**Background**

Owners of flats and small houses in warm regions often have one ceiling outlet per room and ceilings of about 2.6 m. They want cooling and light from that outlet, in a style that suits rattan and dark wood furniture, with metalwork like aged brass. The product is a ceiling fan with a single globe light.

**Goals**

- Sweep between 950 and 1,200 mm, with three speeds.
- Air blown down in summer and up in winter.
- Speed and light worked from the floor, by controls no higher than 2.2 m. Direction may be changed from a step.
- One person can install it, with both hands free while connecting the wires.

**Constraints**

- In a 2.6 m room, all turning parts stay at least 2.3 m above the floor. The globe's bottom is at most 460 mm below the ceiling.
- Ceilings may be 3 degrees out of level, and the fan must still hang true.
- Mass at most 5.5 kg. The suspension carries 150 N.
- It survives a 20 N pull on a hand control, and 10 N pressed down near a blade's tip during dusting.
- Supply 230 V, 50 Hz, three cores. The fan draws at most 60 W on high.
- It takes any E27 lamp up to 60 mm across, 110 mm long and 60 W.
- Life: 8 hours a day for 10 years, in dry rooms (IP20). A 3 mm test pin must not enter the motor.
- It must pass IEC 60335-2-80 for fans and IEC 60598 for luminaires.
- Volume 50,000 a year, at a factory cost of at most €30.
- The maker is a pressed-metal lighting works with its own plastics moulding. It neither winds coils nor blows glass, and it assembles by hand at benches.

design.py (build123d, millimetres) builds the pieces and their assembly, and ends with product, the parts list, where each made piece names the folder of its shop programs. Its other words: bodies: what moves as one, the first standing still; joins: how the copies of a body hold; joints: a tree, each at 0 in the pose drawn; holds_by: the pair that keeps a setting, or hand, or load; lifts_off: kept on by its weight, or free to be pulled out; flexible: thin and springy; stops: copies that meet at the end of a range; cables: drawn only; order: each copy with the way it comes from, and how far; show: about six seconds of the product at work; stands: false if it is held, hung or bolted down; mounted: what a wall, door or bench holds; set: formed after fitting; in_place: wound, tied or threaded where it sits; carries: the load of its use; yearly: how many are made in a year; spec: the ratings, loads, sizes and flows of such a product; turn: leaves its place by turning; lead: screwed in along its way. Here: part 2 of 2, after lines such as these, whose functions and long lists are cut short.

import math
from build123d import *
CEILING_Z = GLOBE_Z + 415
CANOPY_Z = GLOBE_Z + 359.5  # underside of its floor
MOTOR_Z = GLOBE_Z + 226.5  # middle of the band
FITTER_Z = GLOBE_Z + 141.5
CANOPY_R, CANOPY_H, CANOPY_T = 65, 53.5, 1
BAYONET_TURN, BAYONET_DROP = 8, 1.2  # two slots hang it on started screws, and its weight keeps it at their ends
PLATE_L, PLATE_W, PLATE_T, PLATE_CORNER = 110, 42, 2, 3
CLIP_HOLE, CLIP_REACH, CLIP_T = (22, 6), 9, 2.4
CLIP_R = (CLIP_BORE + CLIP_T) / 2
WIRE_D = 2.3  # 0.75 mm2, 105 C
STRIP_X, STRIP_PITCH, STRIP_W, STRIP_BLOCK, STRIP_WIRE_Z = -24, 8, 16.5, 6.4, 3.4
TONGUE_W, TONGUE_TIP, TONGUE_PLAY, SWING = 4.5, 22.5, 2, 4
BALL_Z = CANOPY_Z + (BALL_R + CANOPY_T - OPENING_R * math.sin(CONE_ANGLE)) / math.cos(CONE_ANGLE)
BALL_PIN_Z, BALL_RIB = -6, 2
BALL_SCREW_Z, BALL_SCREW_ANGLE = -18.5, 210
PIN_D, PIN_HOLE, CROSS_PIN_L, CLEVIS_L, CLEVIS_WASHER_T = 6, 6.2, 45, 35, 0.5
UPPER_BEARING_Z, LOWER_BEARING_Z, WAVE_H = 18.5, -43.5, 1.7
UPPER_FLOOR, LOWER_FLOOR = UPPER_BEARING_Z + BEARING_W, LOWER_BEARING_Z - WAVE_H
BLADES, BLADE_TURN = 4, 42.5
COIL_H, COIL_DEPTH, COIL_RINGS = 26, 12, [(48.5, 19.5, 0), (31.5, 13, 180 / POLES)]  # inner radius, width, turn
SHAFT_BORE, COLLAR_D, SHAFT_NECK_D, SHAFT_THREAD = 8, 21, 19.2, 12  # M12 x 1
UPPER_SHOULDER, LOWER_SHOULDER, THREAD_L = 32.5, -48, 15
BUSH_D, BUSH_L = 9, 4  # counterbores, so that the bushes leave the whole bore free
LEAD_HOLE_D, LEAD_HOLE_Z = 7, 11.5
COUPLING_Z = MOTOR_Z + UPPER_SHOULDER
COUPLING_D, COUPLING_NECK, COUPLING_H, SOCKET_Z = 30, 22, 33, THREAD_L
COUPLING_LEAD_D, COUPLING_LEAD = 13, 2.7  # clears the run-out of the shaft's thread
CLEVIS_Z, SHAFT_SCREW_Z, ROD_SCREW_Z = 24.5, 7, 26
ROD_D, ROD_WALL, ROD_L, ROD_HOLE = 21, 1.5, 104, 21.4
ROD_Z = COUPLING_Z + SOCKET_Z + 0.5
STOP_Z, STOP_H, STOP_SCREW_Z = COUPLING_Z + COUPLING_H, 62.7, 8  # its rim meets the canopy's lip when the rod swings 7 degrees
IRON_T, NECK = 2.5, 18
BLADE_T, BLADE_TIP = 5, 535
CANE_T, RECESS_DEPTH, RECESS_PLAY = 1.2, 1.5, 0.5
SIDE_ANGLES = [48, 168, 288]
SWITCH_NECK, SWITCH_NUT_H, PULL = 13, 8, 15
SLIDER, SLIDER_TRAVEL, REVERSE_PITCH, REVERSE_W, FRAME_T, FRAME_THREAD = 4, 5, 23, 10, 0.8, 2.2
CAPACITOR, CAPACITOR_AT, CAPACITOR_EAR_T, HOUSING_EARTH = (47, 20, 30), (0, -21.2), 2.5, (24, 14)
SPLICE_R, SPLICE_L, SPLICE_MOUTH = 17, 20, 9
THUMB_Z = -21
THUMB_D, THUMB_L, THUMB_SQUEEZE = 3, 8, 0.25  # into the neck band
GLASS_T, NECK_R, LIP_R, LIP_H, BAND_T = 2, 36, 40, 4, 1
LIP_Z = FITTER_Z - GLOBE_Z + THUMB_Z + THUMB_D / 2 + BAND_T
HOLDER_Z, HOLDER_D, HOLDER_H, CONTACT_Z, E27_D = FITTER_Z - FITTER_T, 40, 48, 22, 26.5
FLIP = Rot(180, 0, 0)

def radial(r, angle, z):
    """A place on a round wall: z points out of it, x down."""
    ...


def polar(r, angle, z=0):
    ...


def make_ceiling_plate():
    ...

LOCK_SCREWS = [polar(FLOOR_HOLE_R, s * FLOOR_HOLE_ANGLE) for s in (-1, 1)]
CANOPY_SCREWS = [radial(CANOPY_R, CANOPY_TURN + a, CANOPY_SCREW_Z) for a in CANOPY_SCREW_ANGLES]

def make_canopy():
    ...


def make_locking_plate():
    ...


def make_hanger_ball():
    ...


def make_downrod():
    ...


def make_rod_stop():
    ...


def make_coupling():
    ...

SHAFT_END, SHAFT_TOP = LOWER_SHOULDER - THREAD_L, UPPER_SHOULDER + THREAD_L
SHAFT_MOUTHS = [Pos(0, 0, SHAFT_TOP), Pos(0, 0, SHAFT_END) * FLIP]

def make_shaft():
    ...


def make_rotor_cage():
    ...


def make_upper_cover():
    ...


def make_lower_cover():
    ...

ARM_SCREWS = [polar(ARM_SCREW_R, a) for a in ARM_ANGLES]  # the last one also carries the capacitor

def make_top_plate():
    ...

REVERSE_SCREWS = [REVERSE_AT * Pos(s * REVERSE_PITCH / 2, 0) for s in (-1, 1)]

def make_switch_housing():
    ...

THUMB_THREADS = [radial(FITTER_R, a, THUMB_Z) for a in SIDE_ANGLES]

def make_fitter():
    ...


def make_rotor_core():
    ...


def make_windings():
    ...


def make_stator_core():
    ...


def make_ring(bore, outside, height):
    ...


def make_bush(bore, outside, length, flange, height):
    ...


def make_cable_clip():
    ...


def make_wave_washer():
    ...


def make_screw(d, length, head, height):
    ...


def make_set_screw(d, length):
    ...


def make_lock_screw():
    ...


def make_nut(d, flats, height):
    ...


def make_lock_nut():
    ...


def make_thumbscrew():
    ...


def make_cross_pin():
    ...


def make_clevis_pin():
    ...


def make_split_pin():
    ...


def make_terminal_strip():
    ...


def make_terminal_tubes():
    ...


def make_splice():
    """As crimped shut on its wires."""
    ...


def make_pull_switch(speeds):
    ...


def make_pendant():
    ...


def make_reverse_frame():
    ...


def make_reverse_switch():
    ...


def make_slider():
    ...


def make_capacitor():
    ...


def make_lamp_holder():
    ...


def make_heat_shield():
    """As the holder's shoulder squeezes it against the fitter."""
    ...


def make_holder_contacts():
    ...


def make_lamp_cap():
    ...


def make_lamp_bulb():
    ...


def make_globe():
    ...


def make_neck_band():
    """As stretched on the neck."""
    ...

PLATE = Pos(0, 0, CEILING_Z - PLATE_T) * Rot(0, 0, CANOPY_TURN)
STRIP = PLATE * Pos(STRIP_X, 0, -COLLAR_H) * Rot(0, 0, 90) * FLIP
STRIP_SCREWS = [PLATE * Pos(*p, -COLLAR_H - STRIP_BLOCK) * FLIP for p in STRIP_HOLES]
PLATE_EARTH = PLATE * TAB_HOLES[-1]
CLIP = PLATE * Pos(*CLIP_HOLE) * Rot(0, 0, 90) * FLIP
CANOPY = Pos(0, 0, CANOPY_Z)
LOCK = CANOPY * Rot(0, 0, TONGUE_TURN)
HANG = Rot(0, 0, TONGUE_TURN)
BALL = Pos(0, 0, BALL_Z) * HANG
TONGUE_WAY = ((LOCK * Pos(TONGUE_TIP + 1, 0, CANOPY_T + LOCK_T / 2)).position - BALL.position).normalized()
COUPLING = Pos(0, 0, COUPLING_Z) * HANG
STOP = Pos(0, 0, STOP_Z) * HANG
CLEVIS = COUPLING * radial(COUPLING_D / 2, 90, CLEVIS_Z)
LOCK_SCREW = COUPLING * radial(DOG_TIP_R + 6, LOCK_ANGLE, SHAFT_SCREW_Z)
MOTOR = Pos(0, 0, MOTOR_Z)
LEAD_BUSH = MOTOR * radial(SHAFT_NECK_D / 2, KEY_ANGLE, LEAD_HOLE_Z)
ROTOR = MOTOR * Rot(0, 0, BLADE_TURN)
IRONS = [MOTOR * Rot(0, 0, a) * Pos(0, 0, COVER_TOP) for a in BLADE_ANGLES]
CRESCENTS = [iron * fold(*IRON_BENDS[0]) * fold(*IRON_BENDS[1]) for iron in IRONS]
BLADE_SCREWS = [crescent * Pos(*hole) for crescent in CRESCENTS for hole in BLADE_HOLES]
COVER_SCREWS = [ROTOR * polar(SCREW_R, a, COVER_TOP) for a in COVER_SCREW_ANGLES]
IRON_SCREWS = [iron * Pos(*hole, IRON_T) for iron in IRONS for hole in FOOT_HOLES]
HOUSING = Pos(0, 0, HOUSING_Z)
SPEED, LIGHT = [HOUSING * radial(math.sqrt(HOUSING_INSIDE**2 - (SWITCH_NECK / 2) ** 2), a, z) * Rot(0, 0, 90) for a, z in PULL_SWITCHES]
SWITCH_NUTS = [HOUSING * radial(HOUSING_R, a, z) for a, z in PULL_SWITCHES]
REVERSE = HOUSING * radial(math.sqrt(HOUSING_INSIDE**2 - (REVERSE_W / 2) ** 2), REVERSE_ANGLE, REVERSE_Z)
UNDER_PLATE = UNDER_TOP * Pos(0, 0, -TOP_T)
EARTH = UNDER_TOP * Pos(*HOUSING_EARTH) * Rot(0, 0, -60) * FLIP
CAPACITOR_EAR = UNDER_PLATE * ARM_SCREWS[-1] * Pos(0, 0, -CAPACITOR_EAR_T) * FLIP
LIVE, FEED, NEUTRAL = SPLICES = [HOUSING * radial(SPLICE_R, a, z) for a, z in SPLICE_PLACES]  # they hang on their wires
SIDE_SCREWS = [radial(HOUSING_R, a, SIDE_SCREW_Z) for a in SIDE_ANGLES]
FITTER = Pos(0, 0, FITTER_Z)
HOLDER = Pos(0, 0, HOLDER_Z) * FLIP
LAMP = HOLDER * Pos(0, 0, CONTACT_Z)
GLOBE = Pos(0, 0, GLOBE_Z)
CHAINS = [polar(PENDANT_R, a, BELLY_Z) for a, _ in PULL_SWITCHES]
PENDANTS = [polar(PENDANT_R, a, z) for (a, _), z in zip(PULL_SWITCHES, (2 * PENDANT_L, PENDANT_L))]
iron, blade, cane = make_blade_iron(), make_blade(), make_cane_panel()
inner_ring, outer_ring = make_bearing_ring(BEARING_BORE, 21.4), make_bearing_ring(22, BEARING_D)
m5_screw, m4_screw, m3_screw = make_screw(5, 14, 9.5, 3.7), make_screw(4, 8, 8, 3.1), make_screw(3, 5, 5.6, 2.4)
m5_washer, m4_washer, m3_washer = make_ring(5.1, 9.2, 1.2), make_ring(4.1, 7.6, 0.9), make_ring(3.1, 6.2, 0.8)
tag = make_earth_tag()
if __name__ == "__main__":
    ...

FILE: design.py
    assembly = Compound(children=[
        PLATE * make_ceiling_plate(),  # Ceiling plate-1
        STRIP * make_terminal_strip(),  # Terminal strip-1
        STRIP * make_terminal_tubes(),  # Terminal tubes-1
        *[p * make_ring(2.6, 5.1, 0.6) for p in STRIP_SCREWS],  # Strip washer
        *[p * Pos(0, 0, 0.6) * make_screw(2.5, 10, 5, 2.1) for p in STRIP_SCREWS],  # Strip screw
        *[p * tag for p in (PLATE_EARTH, EARTH)],  # Earth tag
        *[p * Pos(0, 0, 0.75) * m4_washer for p in (PLATE_EARTH, EARTH)],  # Earth washer

        PLATE_EARTH * Pos(0, 0, 1.65) * m4_screw,  # Earth screw-1
        HOUSING * Pos(*HOUSING_EARTH) * m4_screw,  # Earth screw-2
        EARTH * Pos(0, 0, 1.65) * make_nut(4, 7, 3.2),  # Earth nut-1
        CLIP * make_cable_clip(),  # Cable clip-1
        CLIP * Pos(0, 0, CLIP_T) * make_ring(3.2, 9, 0.8),  # Clip washer-1
        CLIP * Pos(0, 0, CLIP_T + 0.8) * m3_screw,  # Clip screw-1
        CANOPY * make_canopy(),  # Canopy-1
        *[CANOPY * p * make_ring(4.3, 9, 0.8) for p in CANOPY_SCREWS],  # Canopy flat washer
        *[CANOPY * p * Pos(0, 0, 0.8) * m4_washer for p in CANOPY_SCREWS],  # Canopy washer
        *[CANOPY * p * Pos(0, 0, 1.7) * make_screw(4, 10, 8, 3.1) for p in CANOPY_SCREWS],  # Canopy screw
        LOCK * Pos(0, 0, CANOPY_T) * make_locking_plate(),  # Locking plate-1
        *[LOCK * p * FLIP * m3_washer for p in LOCK_SCREWS],  # Locking washer
        *[LOCK * p * FLIP * Pos(0, 0, 0.8) * m3_screw for p in LOCK_SCREWS],  # Locking screw
        BALL * make_hanger_ball(),  # Hanger ball-1
        BALL * radial(-CROSS_PIN_L / 2, 90, BALL_PIN_Z) * make_cross_pin(),  # Cross pin-1
        BALL * radial(ROD_D / 2 + 8, BALL_SCREW_ANGLE, BALL_SCREW_Z) * make_set_screw(4, 8),  # Ball set screw-1
        Pos(0, 0, ROD_Z) * HANG * make_downrod(),  # Downrod-1
        Pos(0, 0, ROD_Z + ROD_L) * make_bush(15, ROD_D - 2 * ROD_WALL + 0.08, 5, ROD_D, 1),  # Rod bush-1
        COUPLING * make_coupling(),  # Coupling-1
        CLEVIS * make_clevis_pin(),  # Clevis pin-1
        CLEVIS * Pos(0, 0, -COUPLING_D - CLEVIS_WASHER_T) * make_ring(PIN_HOLE, 12, CLEVIS_WASHER_T),  # Clevis washer-1
        CLEVIS * Pos(-PIN_D / 2, 0, 3.2 - CLEVIS_L) * Rot(0, -90, 0) * Rot(0, 0, 90) * make_split_pin(),  # Split pin-1
        LOCK_SCREW * make_lock_screw(),  # Coupling lock screw-1
        COUPLING * radial(ROD_D / 2 + 6, 0, ROD_SCREW_Z) * make_set_screw(4, 6),  # Coupling set screw-1
        STOP * make_rod_stop(),  # Rod stop-1
        STOP * radial(ROD_D / 2 + 6, 0, STOP_SCREW_Z) * make_set_screw(4, 6),  # Stop set screw-1
        MOTOR * make_shaft(),  # Shaft-1
        LEAD_BUSH * make_bush(6, LEAD_HOLE_D + 0.08, 5, 9, 1),  # Lead bush-1
        *[MOTOR * p * make_bush(SHAFT_BORE, BUSH_D + 0.08, BUSH_L, 10.4, 1) for p in SHAFT_MOUTHS],  # Shaft bush
        MOTOR * make_stator_core(),  # Stator core-1
        MOTOR * make_windings(),  # Stator windings-1
        *[MOTOR * Pos(0, 0, z) * inner_ring for z in (UPPER_BEARING_Z, LOWER_BEARING_Z)],  # Bearing inner ring
        *[MOTOR * Pos(0, 0, z) * outer_ring for z in (UPPER_BEARING_Z, LOWER_BEARING_Z)],  # Bearing outer ring
        MOTOR * Pos(0, 0, LOWER_FLOOR) * make_wave_washer(),  # Wave washer-1
        ROTOR * make_rotor_cage(),  # Rotor cage-1
        ROTOR * make_rotor_core(),  # Rotor laminations-1
        ROTOR * make_upper_cover(),  # Upper cover-1
        ROTOR * make_lower_cover(),  # Lower cover-1
        *[p * m5_washer for p in COVER_SCREWS],  # Cover washer
        *[p * Pos(0, 0, 1.2) * m5_screw for p in COVER_SCREWS],  # Cover screw
        *[p * iron for p in IRONS],  # Blade iron
        *[p * m5_washer for p in IRON_SCREWS],  # Iron washer
        *[p * Pos(0, 0, 1.2) * m5_screw for p in IRON_SCREWS],  # Iron screw
        *[p * Pos(0, 0, IRON_T) * blade for p in CRESCENTS],  # Blade
        *[p * Pos(0, 0, IRON_T + RECESS_DEPTH - CANE_T) * cane for p in CRESCENTS],  # Cane panel
        *[p * FLIP * make_screw(5, 16, 9.5, 3.7) for p in BLADE_SCREWS],  # Blade screw
        *[p * Pos(0, 0, IRON_T + BLADE_T) * make_ring(5.3, 10, 1) for p in BLADE_SCREWS],  # Blade washer
        *[p * Pos(0, 0, IRON_T + BLADE_T + 1) * make_lock_nut() for p in BLADE_SCREWS],  # Blade nut
        HOUSING * make_switch_housing(),  # Switch housing-1
        UNDER_PLATE * make_top_plate(),  # Top plate-1
        *[HOUSING * p * m3_washer for p in ARM_SCREWS],  # Arm washer
        *[HOUSING * p * Pos(0, 0, 0.8) * m3_screw for p in ARM_SCREWS[:-1]],  # Arm screw
        UNDER_PLATE * FLIP * make_ring(12.2, 21.1, 2.5),  # Shaft washer-1
        UNDER_PLATE * FLIP * Pos(0, 0, 2.5) * make_nut(SHAFT_THREAD, 18, 6),  # Shaft nut-1
        SPEED * make_pull_switch(True),  # Speed switch-1
        LIGHT * make_pull_switch(False),  # Light switch-1
        *[p * make_ring(10, SWITCH_NECK, SWITCH_NUT_H) for p in SWITCH_NUTS],  # Switch nut
        *[p * make_pendant() for p in PENDANTS],  # Pendant
        REVERSE * make_reverse_switch(),  # Reversing switch-1
        REVERSE * make_reverse_frame(),  # Reversing frame-1
        REVERSE * Pos(SLIDER_TRAVEL / 2, 0) * make_slider(),  # Reversing slider-1
        *[HOUSING * p * m3_washer for p in REVERSE_SCREWS],  # Switch washer
        *[HOUSING * p * Pos(0, 0, 0.8) * m3_screw for p in REVERSE_SCREWS],  # Switch screw
        UNDER_PLATE * make_capacitor(),  # Capacitor-1
        HOUSING * ARM_SCREWS[-1] * Pos(0, 0, 0.8) * make_screw(3, 12, 5.6, 2.4),  # Capacitor screw-1
        CAPACITOR_EAR * m3_washer,  # Capacitor washer-1
        CAPACITOR_EAR * Pos(0, 0, 0.8) * make_nut(3, 5.5, 2.4),  # Capacitor nut-1
        *[p * make_splice() for p in SPLICES],  # Wire connector
        FITTER * make_fitter(),  # Fitter-1
        *[p * m3_washer for p in SIDE_SCREWS],  # Housing washer

        *[p * Pos(0, 0, 0.8) * m3_screw for p in SIDE_SCREWS],  # Housing screw
        HOLDER * make_heat_shield(),  # Heat shield-1
        HOLDER * make_lamp_holder(),  # Lamp holder-1
        HOLDER * make_holder_contacts(),  # Lamp holder contacts-1
        Pos(0, 0, HOLDER_Z - 9) * make_ring(7.5, 10, 18),  # Lamp tube-1
        Pos(0, 0, HOLDER_Z + 9) * make_bush(6, 7.58, 4, 9, 1),  # Lamp tube bush-1
        FITTER * make_ring(10.2, 18.1, 2.2),  # Lamp tube washer-1
        FITTER * Pos(0, 0, 2.2) * make_nut(10, 14, 3),  # Lamp tube nut-1
        LAMP * make_lamp_cap(),  # Lamp cap-1
        LAMP * make_lamp_bulb(),  # Lamp bulb-1
        GLOBE * make_globe(),  # Globe-1
        GLOBE * Pos(0, 0, LIP_Z) * make_neck_band(),  # Neck band-1
        *[FITTER * radial(NECK_R + BAND_T - THUMB_SQUEEZE + THUMB_L, a, THUMB_Z) * make_thumbscrew() for a in SIDE_ANGLES],  # Thumbscrew
    ])


def names(piece, count):
    return [f"{piece}-{i + 1}" for i in range(count)]


def put(copies, way, travel=40):
    """One step of assembly; the way in is a vector, or the z axis of a place."""
    return {"put": [copies] if isinstance(copies, str) else copies, "from": list(Plane(way).z_dir if isinstance(way, Location) else way), "travel": travel}


def each(piece, places, travel=20):
    return [put(name, place, travel) for name, place in zip(names(piece, len(places)), places)]


def screwed(name, places):
    return each(f"{name} washer", places) + each(f"{name} screw", places)


def into_wall(copies, place):
    """A switch goes up into the housing, and out through its wall."""
    return {"put": copies, "path": [list(-Plane(place).z_dir * 9), [0, 0, -50]]}


def at(place, x=0, y=0, z=0):
    return (place * Pos(x, y, z)).position


def lead(colour, points, bodies=()):
    """A wire through points on the hanging body, unless the first ones lie on others."""
    points = [Vector(p) for p in points]
    ways = [(b - a).normalized() for a, b in zip(points, points[1:])]
    ways = [ways[0], *[(a + b).normalized() for a, b in zip(ways, ways[1:])], ways[-1]]
    bodies = [*bodies, *["hanger"] * len(points)]
    return {"d": WIRE_D, "finish": colour, "through": [[body, list(p), list(way)] for body, p, way in zip(bodies, points, ways)]}


def in_shaft(way, z):
    """One of the seven wires' places in the shaft's bore."""
    return at(polar(2.4 if way else 0, 60 * way, z))

def down_rod(way):
    """From above the rod, past both pins, and out of the shaft."""
    aside = [at(HANG * polar(6, 25 * (way - 2), z)) for z in (ROD_Z + ROD_L + 6, ROD_Z + ROD_L - 2, BALL_Z + BALL_PIN_Z, BALL_Z - 20, COUPLING_Z + COUPLING_H, COUPLING_Z + CLEVIS_Z)]
    return aside + [in_shaft(way - 1, MOTOR_Z + z) for z in (SHAFT_TOP + 1, SHAFT_TOP - 8, 0, SHAFT_END + 8, SHAFT_END - 2)]


def from_ceiling(colour, pole, way, end):
    """From the terminal strip through the clip, and down the rod to the switch housing."""
    bundle = CLIP * Pos(CLIP_REACH, 0, CLIP_R) * Rot(90, 0, 0) * polar(1.33, 120 * pole)
    clipped = [*from_strip(pole, -1), at(PLATE, -39, 8 + 6 * pole, -10), at(PLATE, -28, 17, -8 + 2 * pole), *[at(bundle, z=z) for z in (9, 5, -5, -8)]]
    slack = [at(PLATE * Pos(30, -5) * polar(18 - 2.5 * pole, 45 - 55 * i, -9 - 2.5 * i)) for i in range(5)]  # lets the fan hang on the hook
    return lead(colour, clipped + slack + down_rod(way) + end, ["ceiling"] * len(clipped + slack))


def from_stator(way):
    """From the inner coils into the side hole, and out of the shaft."""
    side, up = tuple(at(polar(1.65, 90 * way + 45)))[:2]
    z = MOTOR_Z + LEAD_HOLE_Z + up
    return [(-COIL_RINGS[1][0] - 1, 3 * side, z - 1.5), (-20, 1.5 * side, z), (-8, side, z), *[in_shaft(way, MOTOR_Z + z) for z in (LEAD_HOLE_Z - 3, 0, SHAFT_END + 8, SHAFT_END - 2)]]


def from_strip(pole, side=1):
    return [at(STRIP, pole * STRIP_PITCH, side * y, STRIP_WIRE_Z) for y in (STRIP_W / 2 - 4, STRIP_W / 2 + 3)]


def to_speed_switch(angle):
    return [at(SPEED * Pos(0, 0, -14) * Rot(0, angle, 0), z=-r) for r in (17, 12)]


def to_reversing_switch(x, y):
    return [at(REVERSE, x, y, -16), at(REVERSE, x, y, -11)]


def to_capacitor(x):
    return [at(UNDER_PLATE, x, CAPACITOR_AT[1] + CAPACITOR[1] / 2 + y, -22) for y in (4, 0)]


def to_light_switch(z):
    return [at(LIGHT, x, 0, z) for x in (-11, -7)]


def to_splice(splice, way):
    """One of four places in a connector's mouth."""
    return [at(splice * polar(1.65, 90 * way, z)) for z in (-4, 1, SPLICE_MOUTH)]


def into_holder(x):
    """Down the lamp tube, after a loop that lets the fitter hang below the housing while it is wired."""
    slack = [(math.copysign(r, x), y, FITTER_Z + z) for r, y, z in ((19, 3, 6), (31, -1, 13), (25, -5, 24), (11, -3, 19))]
    return [*slack, (x, 0, FITTER_Z + 11), (x, 0, FITTER_Z + 6), (x, 0, HOLDER_Z - 10)]


ABOVE, BELOW, ON_CEILING = (0, 0, 1), (0, 0, -1), ["ceiling"] * 2
BRASS = "#b5a88a brushed antique brass"  # brass plate
MOTOR_UNIT = "wound ceiling fan motor stator 130 x 10, 14 poles, 230 V 50 W, with thermal cut-out and reinforced insulation between winding and rotor"
STRIP_UNIT, HOLDER_UNIT = "terminal strip, 3 poles, 2.5 mm2, 450 V, 24 A", "porcelain lamp holder E27, M10x1 entry, 250 V, 4 A"
LAMP_UNIT, REVERSE_UNIT = "opal LED lamp bulb, E27, 60 x 108, 8 W, 230 V", "fan reversing slide switch DPDT, steel frame with tapped ears, 250 V 3 A"


def made(folder, material, finish, *threads):
    return {"folder": folder, "material": material, "finish": finish, "threads": list(threads)}


def bought(name, material, finish, grams, *threads):
    return {"bought": name, "material": material, "finish": finish, "grams": grams, "threads": list(threads)}


def thread(d, pitch, start, end, male=False):
    return {"male": male, "d": d, "pitch": pitch, "from": start, "to": end}


product = {
    "name": "Ceiling fan with globe light",
    "yearly": 50000,
    "pieces": {
        "Ceiling plate": made("ceiling_plate", "steel DC01", "zinc steel"),
        "Canopy": made("canopy", "steel DC01", BRASS),
        "Locking plate": made("locking_plate", "steel DC01", "zinc steel"),
        "Hanger ball": made("hanger_ball", "PA6", "black plastic"),
        "Downrod": made("downrod", "mild steel S235", BRASS),
        "Rod stop": made("rod_stop", "PA6", "#b5a88a plastic"),
        "Coupling": made("coupling", "free-cutting steel 11SMnPb30", BRASS, thread(SHAFT_THREAD, 1, [0, 0, COUPLING_LEAD], [0, 0, SOCKET_Z])),
        "Shaft": made("shaft", "steel C45", "bright steel", thread(SHAFT_THREAD, 1, [0, 0, SHAFT_TOP], [0, 0, UPPER_SHOULDER], True), thread(SHAFT_THREAD, 1, [0, 0, SHAFT_END], [0, 0, LOWER_SHOULDER], True)),
        "Rotor cage": made("rotor_cage", "aluminium A380", "#e8d77a paint"),
        "Upper cover": made("upper_cover", "steel DC01", BRASS),
        "Lower cover": {**made("lower_cover", "steel DC01", BRASS), "set": True},
        "Blade iron": made("blade_iron", "structural steel S355", BRASS),
        "Blade": made("blade", "MDF", "walnut"),  # wood-grain foil, pressed on after routing
        "Cane panel": made("cane_panel", "ABS", "#ddd2c0 plastic"),
        "Switch housing": made("switch_housing", "steel DC01", BRASS),
        "Top plate": made("top_plate", "structural steel S355", "zinc steel"),
        "Fitter": made("fitter", "steel DC01", BRASS),
        "Stator core": bought(MOTOR_UNIT, "electrical steel", "dark grey steel", 565),
        "Stator windings": bought(MOTOR_UNIT, "copper", "copper", 260),
        "Rotor laminations": bought("rotor lamination stack 153 x 130 x 10, 53 closed slots", "electrical steel", "dark grey steel", 330),
        "Bearing inner ring": {"bought": "BEARING 6202"},
        "Bearing outer ring": {"bought": "BEARING 6202"},  # its balls, the rotor's only way to earth, are left out
        "Wave washer": {**bought("wave spring washer for bearing 6202, 34.6 x 29 x 0.4, 60 N", "spring steel", "bright steel", 0.9), "flexible": True},
        "Terminal strip": bought(STRIP_UNIT, "pa6", "white plastic", 2.6),
        "Terminal tubes": bought(STRIP_UNIT, "brass", "brass", 2.9),
        "Speed switch": bought("pull-chain switch, 3 speeds and off, 250 V 3 A", "pbt", "black plastic", 16, thread(10, 1, [0, 0, 7], [0, 0, 0], True)),
        "Light switch": bought("pull-chain switch, on-off, 250 V 3 A", "pbt", "black plastic", 9, thread(10, 1, [0, 0, 7], [0, 0, 0], True)),
        "Switch nut": bought("knurled switch nut M10x1", "brass", BRASS, 3, thread(10, 1, [0, 0, 0], [0, 0, SWITCH_NUT_H])),
        "Pendant": bought("wooden bead chain pendant 10 x 25", "beech", "walnut", 1),
        "Reversing switch": bought(REVERSE_UNIT, "pa6", "black plastic", 3),
        "Reversing frame": bought(REVERSE_UNIT, "zinc steel", "zinc steel", 2, *[thread(3, 0.5, [s * REVERSE_PITCH / 2, 0, 0], [s * REVERSE_PITCH / 2, 0, -FRAME_THREAD]) for s in (-1, 1)]),
        "Reversing slider": bought(REVERSE_UNIT, "pa6", "black plastic", 0.3),
        "Capacitor": bought("ceiling fan capacitor block 1.2 + 1 + 1.5 uF 450 V, 85 C, self-protecting, 47 x 30 x 20", "abs filled with film and resin", "black plastic", 38),
        "Wire connector": bought("insulated closed-end crimp connector CE-2, 1 to 3 mm2, 300 V, 105 C", "pa6", "white plastic", 0.6),
        "Heat shield": bought("foil-faced glass fibre insulating pad for lamp fittings, 70 x 8", "glass fibre felt", "aluminium", 2),
        "Lamp holder": bought(HOLDER_UNIT, "porcelain", "white ceramic", 70, thread(10, 1, [0, 0, 0], [0, 0, 10])),
        "Lamp holder contacts": bought(HOLDER_UNIT, "brass", "brass", 8, thread(E27_D, 3.63, [0, 0, HOLDER_H - 4], [0, 0, CONTACT_Z + 2.5])),
        "Lamp tube": bought("threaded lamp tube M10x1 x 18, zinc plated steel", "zinc steel", "zinc steel", 3.5, thread(10, 1, [0, 0, 0], [0, 0, 18], True)),  # set in the holder with thread lock
        "Lamp tube nut": bought("thin panel nut M10x1, hexagon 14, 3 thick, brass", "brass", "nickel", 2.5, thread(10, 1, [0, 0, 0], [0, 0, 3])),
        "Lamp cap": bought(LAMP_UNIT, "brass, nickel-plated", "nickel", 6, thread(E27_D, 3.63, [0, 0, 6], [0, 0, 23], True)),
        "Lamp bulb": bought(LAMP_UNIT, "pc", "opal white", 30),
        "Globe": bought("opal glass globe 167 mm, for an 80 mm fitter", "glass", "opal white", 345),
        "Neck band": bought("silicone neck band for an 80 mm fitter", "silicone", "white rubber", 2.7),
        "Thumbscrew": bought("knurled fitter thumbscrew M3 x 8", "brass", BRASS, 1.3, thread(THUMB_D, 0.5, [0, 0, 0], [0, 0, -THUMB_L], True)),
        "Rod bush": bought("ribbed tube-end cable bush for an 18 mm bore", "pa6", "black plastic", 0.6),
        "Lead bush": bought("ribbed cable bush for a 7 mm hole", "pa6", "black plastic", 0.1),
        "Shaft bush": bought("ribbed cable bush for a 9 mm hole", "pa6", "black plastic", 0.1),
        "Lamp tube bush": bought("ribbed cable bush for an M10x1 lamp tube", "pa6", "white plastic", 0.1),
        "Cable clip": bought("nylon cable clamp, P-clip 4.5, for M3", "pa6", "white plastic", 0.6),
        "Clip washer": bought("large or penny washer ISO7093 M3, 9 x 0.8, zinc steel", "mild steel", "zinc steel", 0.35),
        "Cross pin": {"bought": "ISO2338 6x45"},
        "Clevis pin": bought("clevis pin ISO2341 B 6 x 35, 1.6 mm cross hole, zinc-plated", "free-cutting steel", "zinc steel", 8.9),
        "Split pin": {**bought("opened split pin ISO1234 1.6 x 12, in 6 mm pin, zinc-plated steel", "mild steel", "zinc steel", 0.2), "flexible": True},
        "Clevis washer": bought("shim washer DIN 988, 6 x 12 x 0.5", "zinc steel", "zinc steel", 0.3),
        "Earth tag": bought("bare crimp ring terminal M4, 0.5-1.5 mm2", "copper, tinned", "tin", 0.6),
        **{f"{n} washer": bought("spring lock washer M3, DIN 127 B", "zinc steel", BRASS, 0.1) for n in ("Locking", "Arm", "Switch", "Capacitor", "Housing")},
        **{n: bought("spring lock washer M4, DIN 127 B", "zinc steel", BRASS, 0.2) for n in ("Earth washer", "Canopy washer")},
        **{n: bought("spring lock washer M5, DIN 127 B", "zinc steel", BRASS, 0.4) for n in ("Cover washer", "Iron washer")},
        "Strip washer": bought("spring lock washer M2.5, DIN 127 B", "zinc steel", "zinc steel", 0.07),
        "Lamp tube washer": bought("spring lock washer M10, DIN 127 B", "zinc steel", "zinc steel", 2.5),
        "Shaft washer": bought("spring lock washer M12, DIN 127 B", "zinc steel", "zinc steel", 3.8),
        **{n: {"bought": size, "finish": BRASS} for n, size in {
            "Canopy screw": "ISO7045 M4x10", "Cover screw": "ISO7045 M5x14", "Iron screw": "ISO7045 M5x14", "Blade screw": "ISO7045 M5x16", "Blade nut": "ISO7040 M5",
            "Locking screw": "ISO7045 M3x5", "Housing screw": "ISO7045 M3x5", "Switch screw": "ISO7045 M3x5", "Canopy flat washer": "ISO7089 M4"}.items()},
        **{n: {"bought": size} for n, size in {
            "Strip screw": "ISO7045 M2.5x10", "Clip screw": "ISO7045 M3x5", "Earth screw": "ISO7045 M4x8", "Earth nut": "ISO4032 M4",
            "Arm screw": "ISO7045 M3x5", "Capacitor screw": "ISO7045 M3x12", "Capacitor nut": "ISO4032 M3", "Shaft nut": "ISO4035 M12x1", "Blade washer": "NYLON M5"}.items()},
        "Ball set screw": {"bought": "ISO4026 M4x8", "finish": BRASS},
        "Coupling set screw": {"bought": "ISO4026 M4x6"},
        "Stop set screw": {"bought": "ISO4026 M4x6"},
        "Coupling lock screw": bought("dog-point set screw ISO 4028 M4 x 6, with locking patch", "steel", "blackened steel", 0.35, thread(4, 0.7, [0, 0, 0], [0, 0, -4], True)),
    },
    "bodies": {
        "ceiling": ["Ceiling plate-1"],
        "hanger": [
            *[f"{n}-1" for n in (
                "Hanger ball", "Cross pin", "Ball set screw", "Downrod", "Rod bush", "Rod stop", "Stop set screw", "Coupling", "Coupling lock screw", "Coupling set screw", "Clevis pin", "Clevis washer", "Split pin", "Shaft", "Lead bush", "Stator core", "Stator windings",
                "Switch housing", "Top plate", "Shaft washer", "Shaft nut", "Speed switch", "Light switch", "Reversing switch", "Reversing frame", "Capacitor", "Capacitor screw", "Capacitor washer", "Capacitor nut", "Earth nut",
                "Fitter", "Heat shield", "Lamp holder", "Lamp holder contacts", "Lamp tube", "Lamp tube bush", "Lamp tube washer", "Lamp tube nut", "Lamp cap", "Lamp bulb", "Globe", "Neck band")],
            "Earth tag-2", "Earth washer-2", "Earth screw-2",
            *[c for n in ("Shaft bush", "Bearing inner ring", "Arm screw", "Switch nut", "Switch washer", "Switch screw") for c in names(n, 2)],
            *[c for n in ("Arm washer", "Wire connector", "Housing washer", "Housing screw", "Thumbscrew") for c in names(n, 3)]],
        "rotor": [
            "Rotor cage-1", "Rotor laminations-1", "Upper cover-1", "Lower cover-1", "Wave washer-1", *names("Bearing outer ring", 2),
            *[c for n in ("Cover washer", "Cover screw", "Blade iron", "Blade", "Cane panel") for c in names(n, BLADES)],
            *[c for n in ("Iron washer", "Iron screw") for c in names(n, len(IRON_SCREWS))],
            *[c for n in ("Blade screw", "Blade washer", "Blade nut") for c in names(n, len(BLADE_SCREWS))]],
        "slider": ["Reversing slider-1"],
        "speed pendant": ["Pendant-1"],
        "light pendant": ["Pendant-2"],
    },
    "joins": [
        ["Stator core-1", "Shaft-1", "press"], ["Rotor cage-1", "Rotor laminations-1", "overmould"],
        ["Rotor cage-1", "Lower cover-1", "press"], ["Lower cover-1", "Rotor cage-1", "crimp"],
        *[[ring, "Shaft-1", "press"] for ring in names("Bearing inner ring", 2)],
        ["Rod bush-1", "Downrod-1", "press"], ["Lamp tube bush-1", "Lamp tube-1", "press"],
        *[[bush, "Shaft-1", "press"] for bush in ["Lead bush-1", *names("Shaft bush", 2)]],  # ribs, 0.4 oversize, are drawn plain
        *[[panel, blade, "glue"] for panel, blade in zip(names("Cane panel", BLADES), names("Blade", BLADES))],  # elastic glue
    ],
    "joints": [
        # The fan's weight seats the ball and draws it plumb. It swings, about the tongue or along the groove, until the rod stop meets the
        # canopy's lip; the ranges, even all at once, stay inside that. "tilt" is the tongue's play, and "load" stands for weight and unbalance
        {"name": "swivel", "type": "ball", "on": "ceiling", "moves": "hanger", "at": [0, 0, BALL_Z], "axis": TONGUE_WAY, "range": {"tilt": [-TONGUE_PLAY, TONGUE_PLAY], "lean": [-SWING, SWING], "turn": [-SWING, SWING]}, "holds_by": "load", "lifts_off": True},
        {"name": "spin", "type": "hinge", "on": "hanger", "moves": "rotor", "at": [0, 0, MOTOR_Z], "axis": ABOVE},
        {"name": "reverse", "type": "slide", "on": "hanger", "moves": "slider", "at": at(REVERSE), "axis": ABOVE, "range": [0, SLIDER_TRAVEL], "holds_by": ["Reversing slider-1", "Reversing switch-1"]},
        # Each chain works its switch, whose spring draws it back; it slides on the globe, and is drawn just clear of it
        *[{"name": f"{n} pull", "type": "cord", "on": "hanger", "moves": f"{n} pendant", "at": at(p), "axis": BELOW, "range": [0, PULL]} for n, p in zip(("speed", "light"), CHAINS)],
    ],
    "stops": [{"joint": "reverse", "at": end, "between": ["Reversing slider-1", "Reversing frame-1"]} for end in (0, SLIDER_TRAVEL)],
    "cables": [
        # Supply from the ceiling, behind the building's fuse; earth to the plate and to the switch housing
        *[lead(colour, [at(PLATE, 0, 3 * pole, PLATE_T), at(PLATE, -2, 4 * pole, -2), *from_strip(pole)[::-1]], ON_CEILING * 2) for pole, colour in ((-1, "green plastic"), (0, "blue plastic"), (1, "brown plastic"))],
        lead("green plastic", [*from_strip(-1, -1), at(PLATE, -36, -22, -12), at(PLATE_EARTH, 18, -10, 1.7), at(PLATE_EARTH, 15, 0, 1.7), at(PLATE_EARTH, 10, 0, 1.7)], ON_CEILING * 3),
        from_ceiling("green plastic", -1, 1, [at(HOUSING, 14, -2, -14), at(EARTH, 13, 0, 8), at(EARTH, 13, 0, 2.5), at(EARTH, 10, 0, 1.7)]),
        # Live through the speed switch to the motor: direct, by 1 and 1.5 uF together, or by 1.5 uF alone.
        # The 1.2 uF section feeds the auxiliary winding through the reversing switch, whose end lugs are linked crosswise
        from_ceiling("brown plastic", 1, 2, to_splice(LIVE, 3)),
        from_ceiling("blue plastic", 0, 3, to_splice(NEUTRAL, 2)),
        lead("brown plastic", to_splice(LIVE, 0)[::-1] + to_speed_switch(25)),
        lead("blue plastic", to_splice(NEUTRAL, 1)[::-1] + to_reversing_switch(5, 2.5)),
        *[lead("black plastic", to_splice(FEED, way)[::-1] + end) for way, end in ((0, to_speed_switch(50)), (3, to_capacitor(8)))],
        *[lead(colour, to_speed_switch(a)[::-1] + to_capacitor(x)) for colour, a, x in (("grey plastic", 70, 13), ("purple plastic", 90, 18))],
        lead("red plastic", to_capacitor(-10)[::-1] + to_reversing_switch(5, -2.5)),
        lead("black plastic", from_stator(5) + to_splice(FEED, 2)),
        lead("blue plastic", from_stator(6) + to_splice(NEUTRAL, 3)),
        *[lead("yellow plastic", from_stator(way) + to_reversing_switch(0, y)) for way, y in ((3, 2.5), (4, -2.5))],
        *[lead("white plastic", [*to_reversing_switch(5, y)[::-1], at(REVERSE, 0, 0, depth), *to_reversing_switch(-5, -y)]) for y, depth in ((2.5, -18), (-2.5, -21))],
        # Live through the light switch to the lamp's centre contact, and back from its shell, in silicone wire
        lead("brown plastic", [*to_splice(LIVE, 1)[::-1], at(HOUSING, 8, 14, -16), at(HOUSING, 11, 22, -14), *to_light_switch(-12)]),
        lead("brown rubber", [*to_light_switch(-19)[::-1], at(HOUSING, 7, 12, -16), *into_holder(1.5), at(HOLDER, 0, 0, CONTACT_Z - 6)]),
        lead("blue rubber", [*to_splice(NEUTRAL, 0)[::-1], *into_holder(-1.5), at(HOLDER, 7, 0, 14), at(HOLDER, E27_D / 2, 0, 15)]),
        # Bead chains, over the far side of the globe
        *[{"d": 3, "finish": BRASS, "through": [
            ["hanger", at(switch, z=3), Plane(switch).z_dir], ["hanger", at(switch, 3, 0, 12), Plane(switch * Rot(0, 62, 0)).z_dir],
            ["hanger", at(chain, -6, 0, 19), Plane(switch * Rot(0, 62, 0)).z_dir], ["hanger", at(chain), BELOW], [f"{n} pendant", at(pendant), BELOW]]}
          for n, switch, chain, pendant in zip(("speed", "light"), SWITCH_NUTS, CHAINS, PENDANTS)],
    ],
    "order": [
        {"group": "lower shell", "steps": [
            {"put": ["Rotor laminations-1"]}, put("Rotor cage-1", ABOVE),  # the cage is cast round them
            put("Lower cover-1", BELOW), put("Wave washer-1", ABOVE, 70)]},
        {"group": "switches", "steps": [
            {"put": ["Switch housing-1"]},
            put("Top plate-1", BELOW, 60), put(names("Arm washer", 3), ABOVE), put([*names("Arm screw", 2), "Capacitor screw-1"], ABOVE),
            put("Earth screw-2", ABOVE), *[put(c, BELOW, 50) for c in ("Earth tag-2", "Earth washer-2", "Earth nut-1")],
            into_wall(["Reversing switch-1", "Reversing frame-1", "Reversing slider-1"], REVERSE), *screwed("Switch", REVERSE_SCREWS),
            into_wall(["Light switch-1"], LIGHT), put("Switch nut-2", LIGHT)]},
        {"group": "light", "steps": [
            {"put": ["Fitter-1"]}, put("Heat shield-1", BELOW), put(["Lamp holder-1", "Lamp holder contacts-1"], BELOW),
            *[put(f"{n}-1", ABOVE) for n in ("Lamp tube", "Lamp tube washer", "Lamp tube nut", "Lamp tube bush")]]},

        {"group": "motor", "steps": [
            {"put": ["Shaft-1"]}, *each("Shaft bush", (ABOVE, BELOW)), put(["Stator core-1", "Stator windings-1"], ABOVE, 70), {"put": ["Lead bush-1"], "path": [list(Plane(LEAD_BUSH).z_dir * 8), [0, 0, 50]]},
            put(["Bearing inner ring-1", "Bearing outer ring-1"], ABOVE), put(["Bearing inner ring-2", "Bearing outer ring-2"], BELOW),
            put("@lower shell", BELOW, 90), put("Upper cover-1", ABOVE, 60), put(names("Cover washer", BLADES), ABOVE), put(names("Cover screw", BLADES), ABOVE),
            put("Coupling-1", ABOVE), put("Coupling lock screw-1", LOCK_SCREW),
            put("@switches", BELOW), *[put(f"{n}-1", BELOW, 50) for n in ("Shaft washer", "Shaft nut")],
            into_wall(["Speed switch-1"], SPEED), put("Switch nut-1", SPEED), *[put(f"{n}-1", BELOW, 50) for n in ("Capacitor", "Capacitor washer", "Capacitor nut")],
            *each("Wire connector", [BELOW] * len(SPLICES), 40), put("@light", BELOW), *screwed("Housing", SIDE_SCREWS),
            put("Rod stop-1", ABOVE)]},  # stands on the coupling until the rod comes through
        {"group": "canopy", "steps": [{"put": ["Canopy-1"]}, put("Locking plate-1", ABOVE, 60), *screwed("Locking", [BELOW] * 2)]},
        {"group": "fan", "steps": [
            {"put": ["Downrod-1"]}, put("Rod bush-1", ABOVE), put("Cross pin-1", CLEVIS, 50), put("Hanger ball-1", BELOW, 115), put("Ball set screw-1", BALL * radial(0, BALL_SCREW_ANGLE, 0)),
            put("@canopy", BELOW, 150), put("@motor", BELOW, 100), put("Clevis pin-1", CLEVIS), put("Clevis washer-1", CLEVIS * FLIP), {"put": ["Split pin-1"], "in_place": "opened"},
            put("Coupling set screw-1", COUPLING * radial(0, 0, 0)), put("Stop set screw-1", STOP * radial(0, 0, 0))]},
        *[{"group": f"wing {i + 1}", "steps": [
            {"put": [f"Blade-{i + 1}"]}, put(f"Cane panel-{i + 1}", place * FLIP), put(f"Blade iron-{i + 1}", place * FLIP),
            *[put([f"{n}-{3 * i + k}" for k in (1, 2, 3)], way) for n, way in (("Blade screw", place * FLIP), ("Blade washer", place), ("Blade nut", place))]]}
          for i, place in enumerate(CRESCENTS)],
        {"group": "globe", "steps": [{"put": ["Globe-1"]}, {"put": ["Neck band-1"], "in_place": "opened"}]},  # stretched over the lip
        *[{"group": f"canopy screw {i + 1}", "steps": [{"put": [f"Canopy screw-{i + 1}"]}, *[put(f"{n}-{i + 1}", place * FLIP) for n in ("Canopy washer", "Canopy flat washer")]]}
          for i, place in enumerate(CANOPY_SCREWS)],
        {"put": ["Ceiling plate-1"]}, put(["Terminal strip-1", "Terminal tubes-1"], BELOW), *screwed("Strip", STRIP_SCREWS),
        put("Cable clip-1", BELOW), *screwed("Clip", [CLIP]), *[put(c, PLATE_EARTH) for c in ("Earth tag-1", "Earth washer-1", "Earth screw-1")],
        # Two screws are started; the canopy is turned on to them and hangs there while the other two go in
        *[put(f"@canopy screw {i + 1}", CANOPY_SCREWS[i]) for i in (1, 3)],
        {"put": ["@fan"], "path": [[0, 0, BAYONET_DROP], [0, 0, -60]], "lead": BAYONET_DROP * 360 / BAYONET_TURN, "at": [0, 0, CANOPY_Z]},
        *[put(f"@canopy screw {i + 1}", CANOPY_SCREWS[i]) for i in (0, 2)],

        *[put(f"@wing {i + 1}", ABOVE, 30) for i in range(BLADES)],
        put(names("Iron washer", len(IRON_SCREWS)), ABOVE, 20), put(names("Iron screw", len(IRON_SCREWS)), ABOVE, 25),
        put(["Lamp cap-1", "Lamp bulb-1"], BELOW), put("@globe", BELOW, 130), *each("Thumbscrew", THUMB_THREADS),
        {"put": names("Pendant", 2), "in_place": "threaded"},
    ],
    "show": [
        {"move": {"light pull": PULL}, "seconds": 0.4}, {"light": True, "move": {"light pull": 0}, "seconds": 0.4},
        {"move": {"speed pull": PULL}, "seconds": 0.4}, {"move": {"speed pull": 0}, "seconds": 0.3},
        {"move": {"spin": -1440}, "seconds": 4.5, "steady": True},  # blowing down
    ],
    "stands": False,
    "mounted": ["Ceiling plate-1"],  # by the installer's two anchors
    "carries": [{"on": ["Coupling-1"], "newtons": 188}],
    "spec": {
        "size": [None, None, CEILING_Z], "grams": 4790, "volts": 230, "watts": 110, "ip": 20,  # the motor and a lamp of 60 W at most
        "loads": [{"on": "Switch nut-1", "newtons": 25, "way": BELOW}, {"on": "Blade-1", "newtons": 15, "way": BELOW, "at": at(CRESCENTS[0], BLADE_TIP - 25, 0, IRON_T)}],  # a chain is pulled, a blade dusted
    },
}
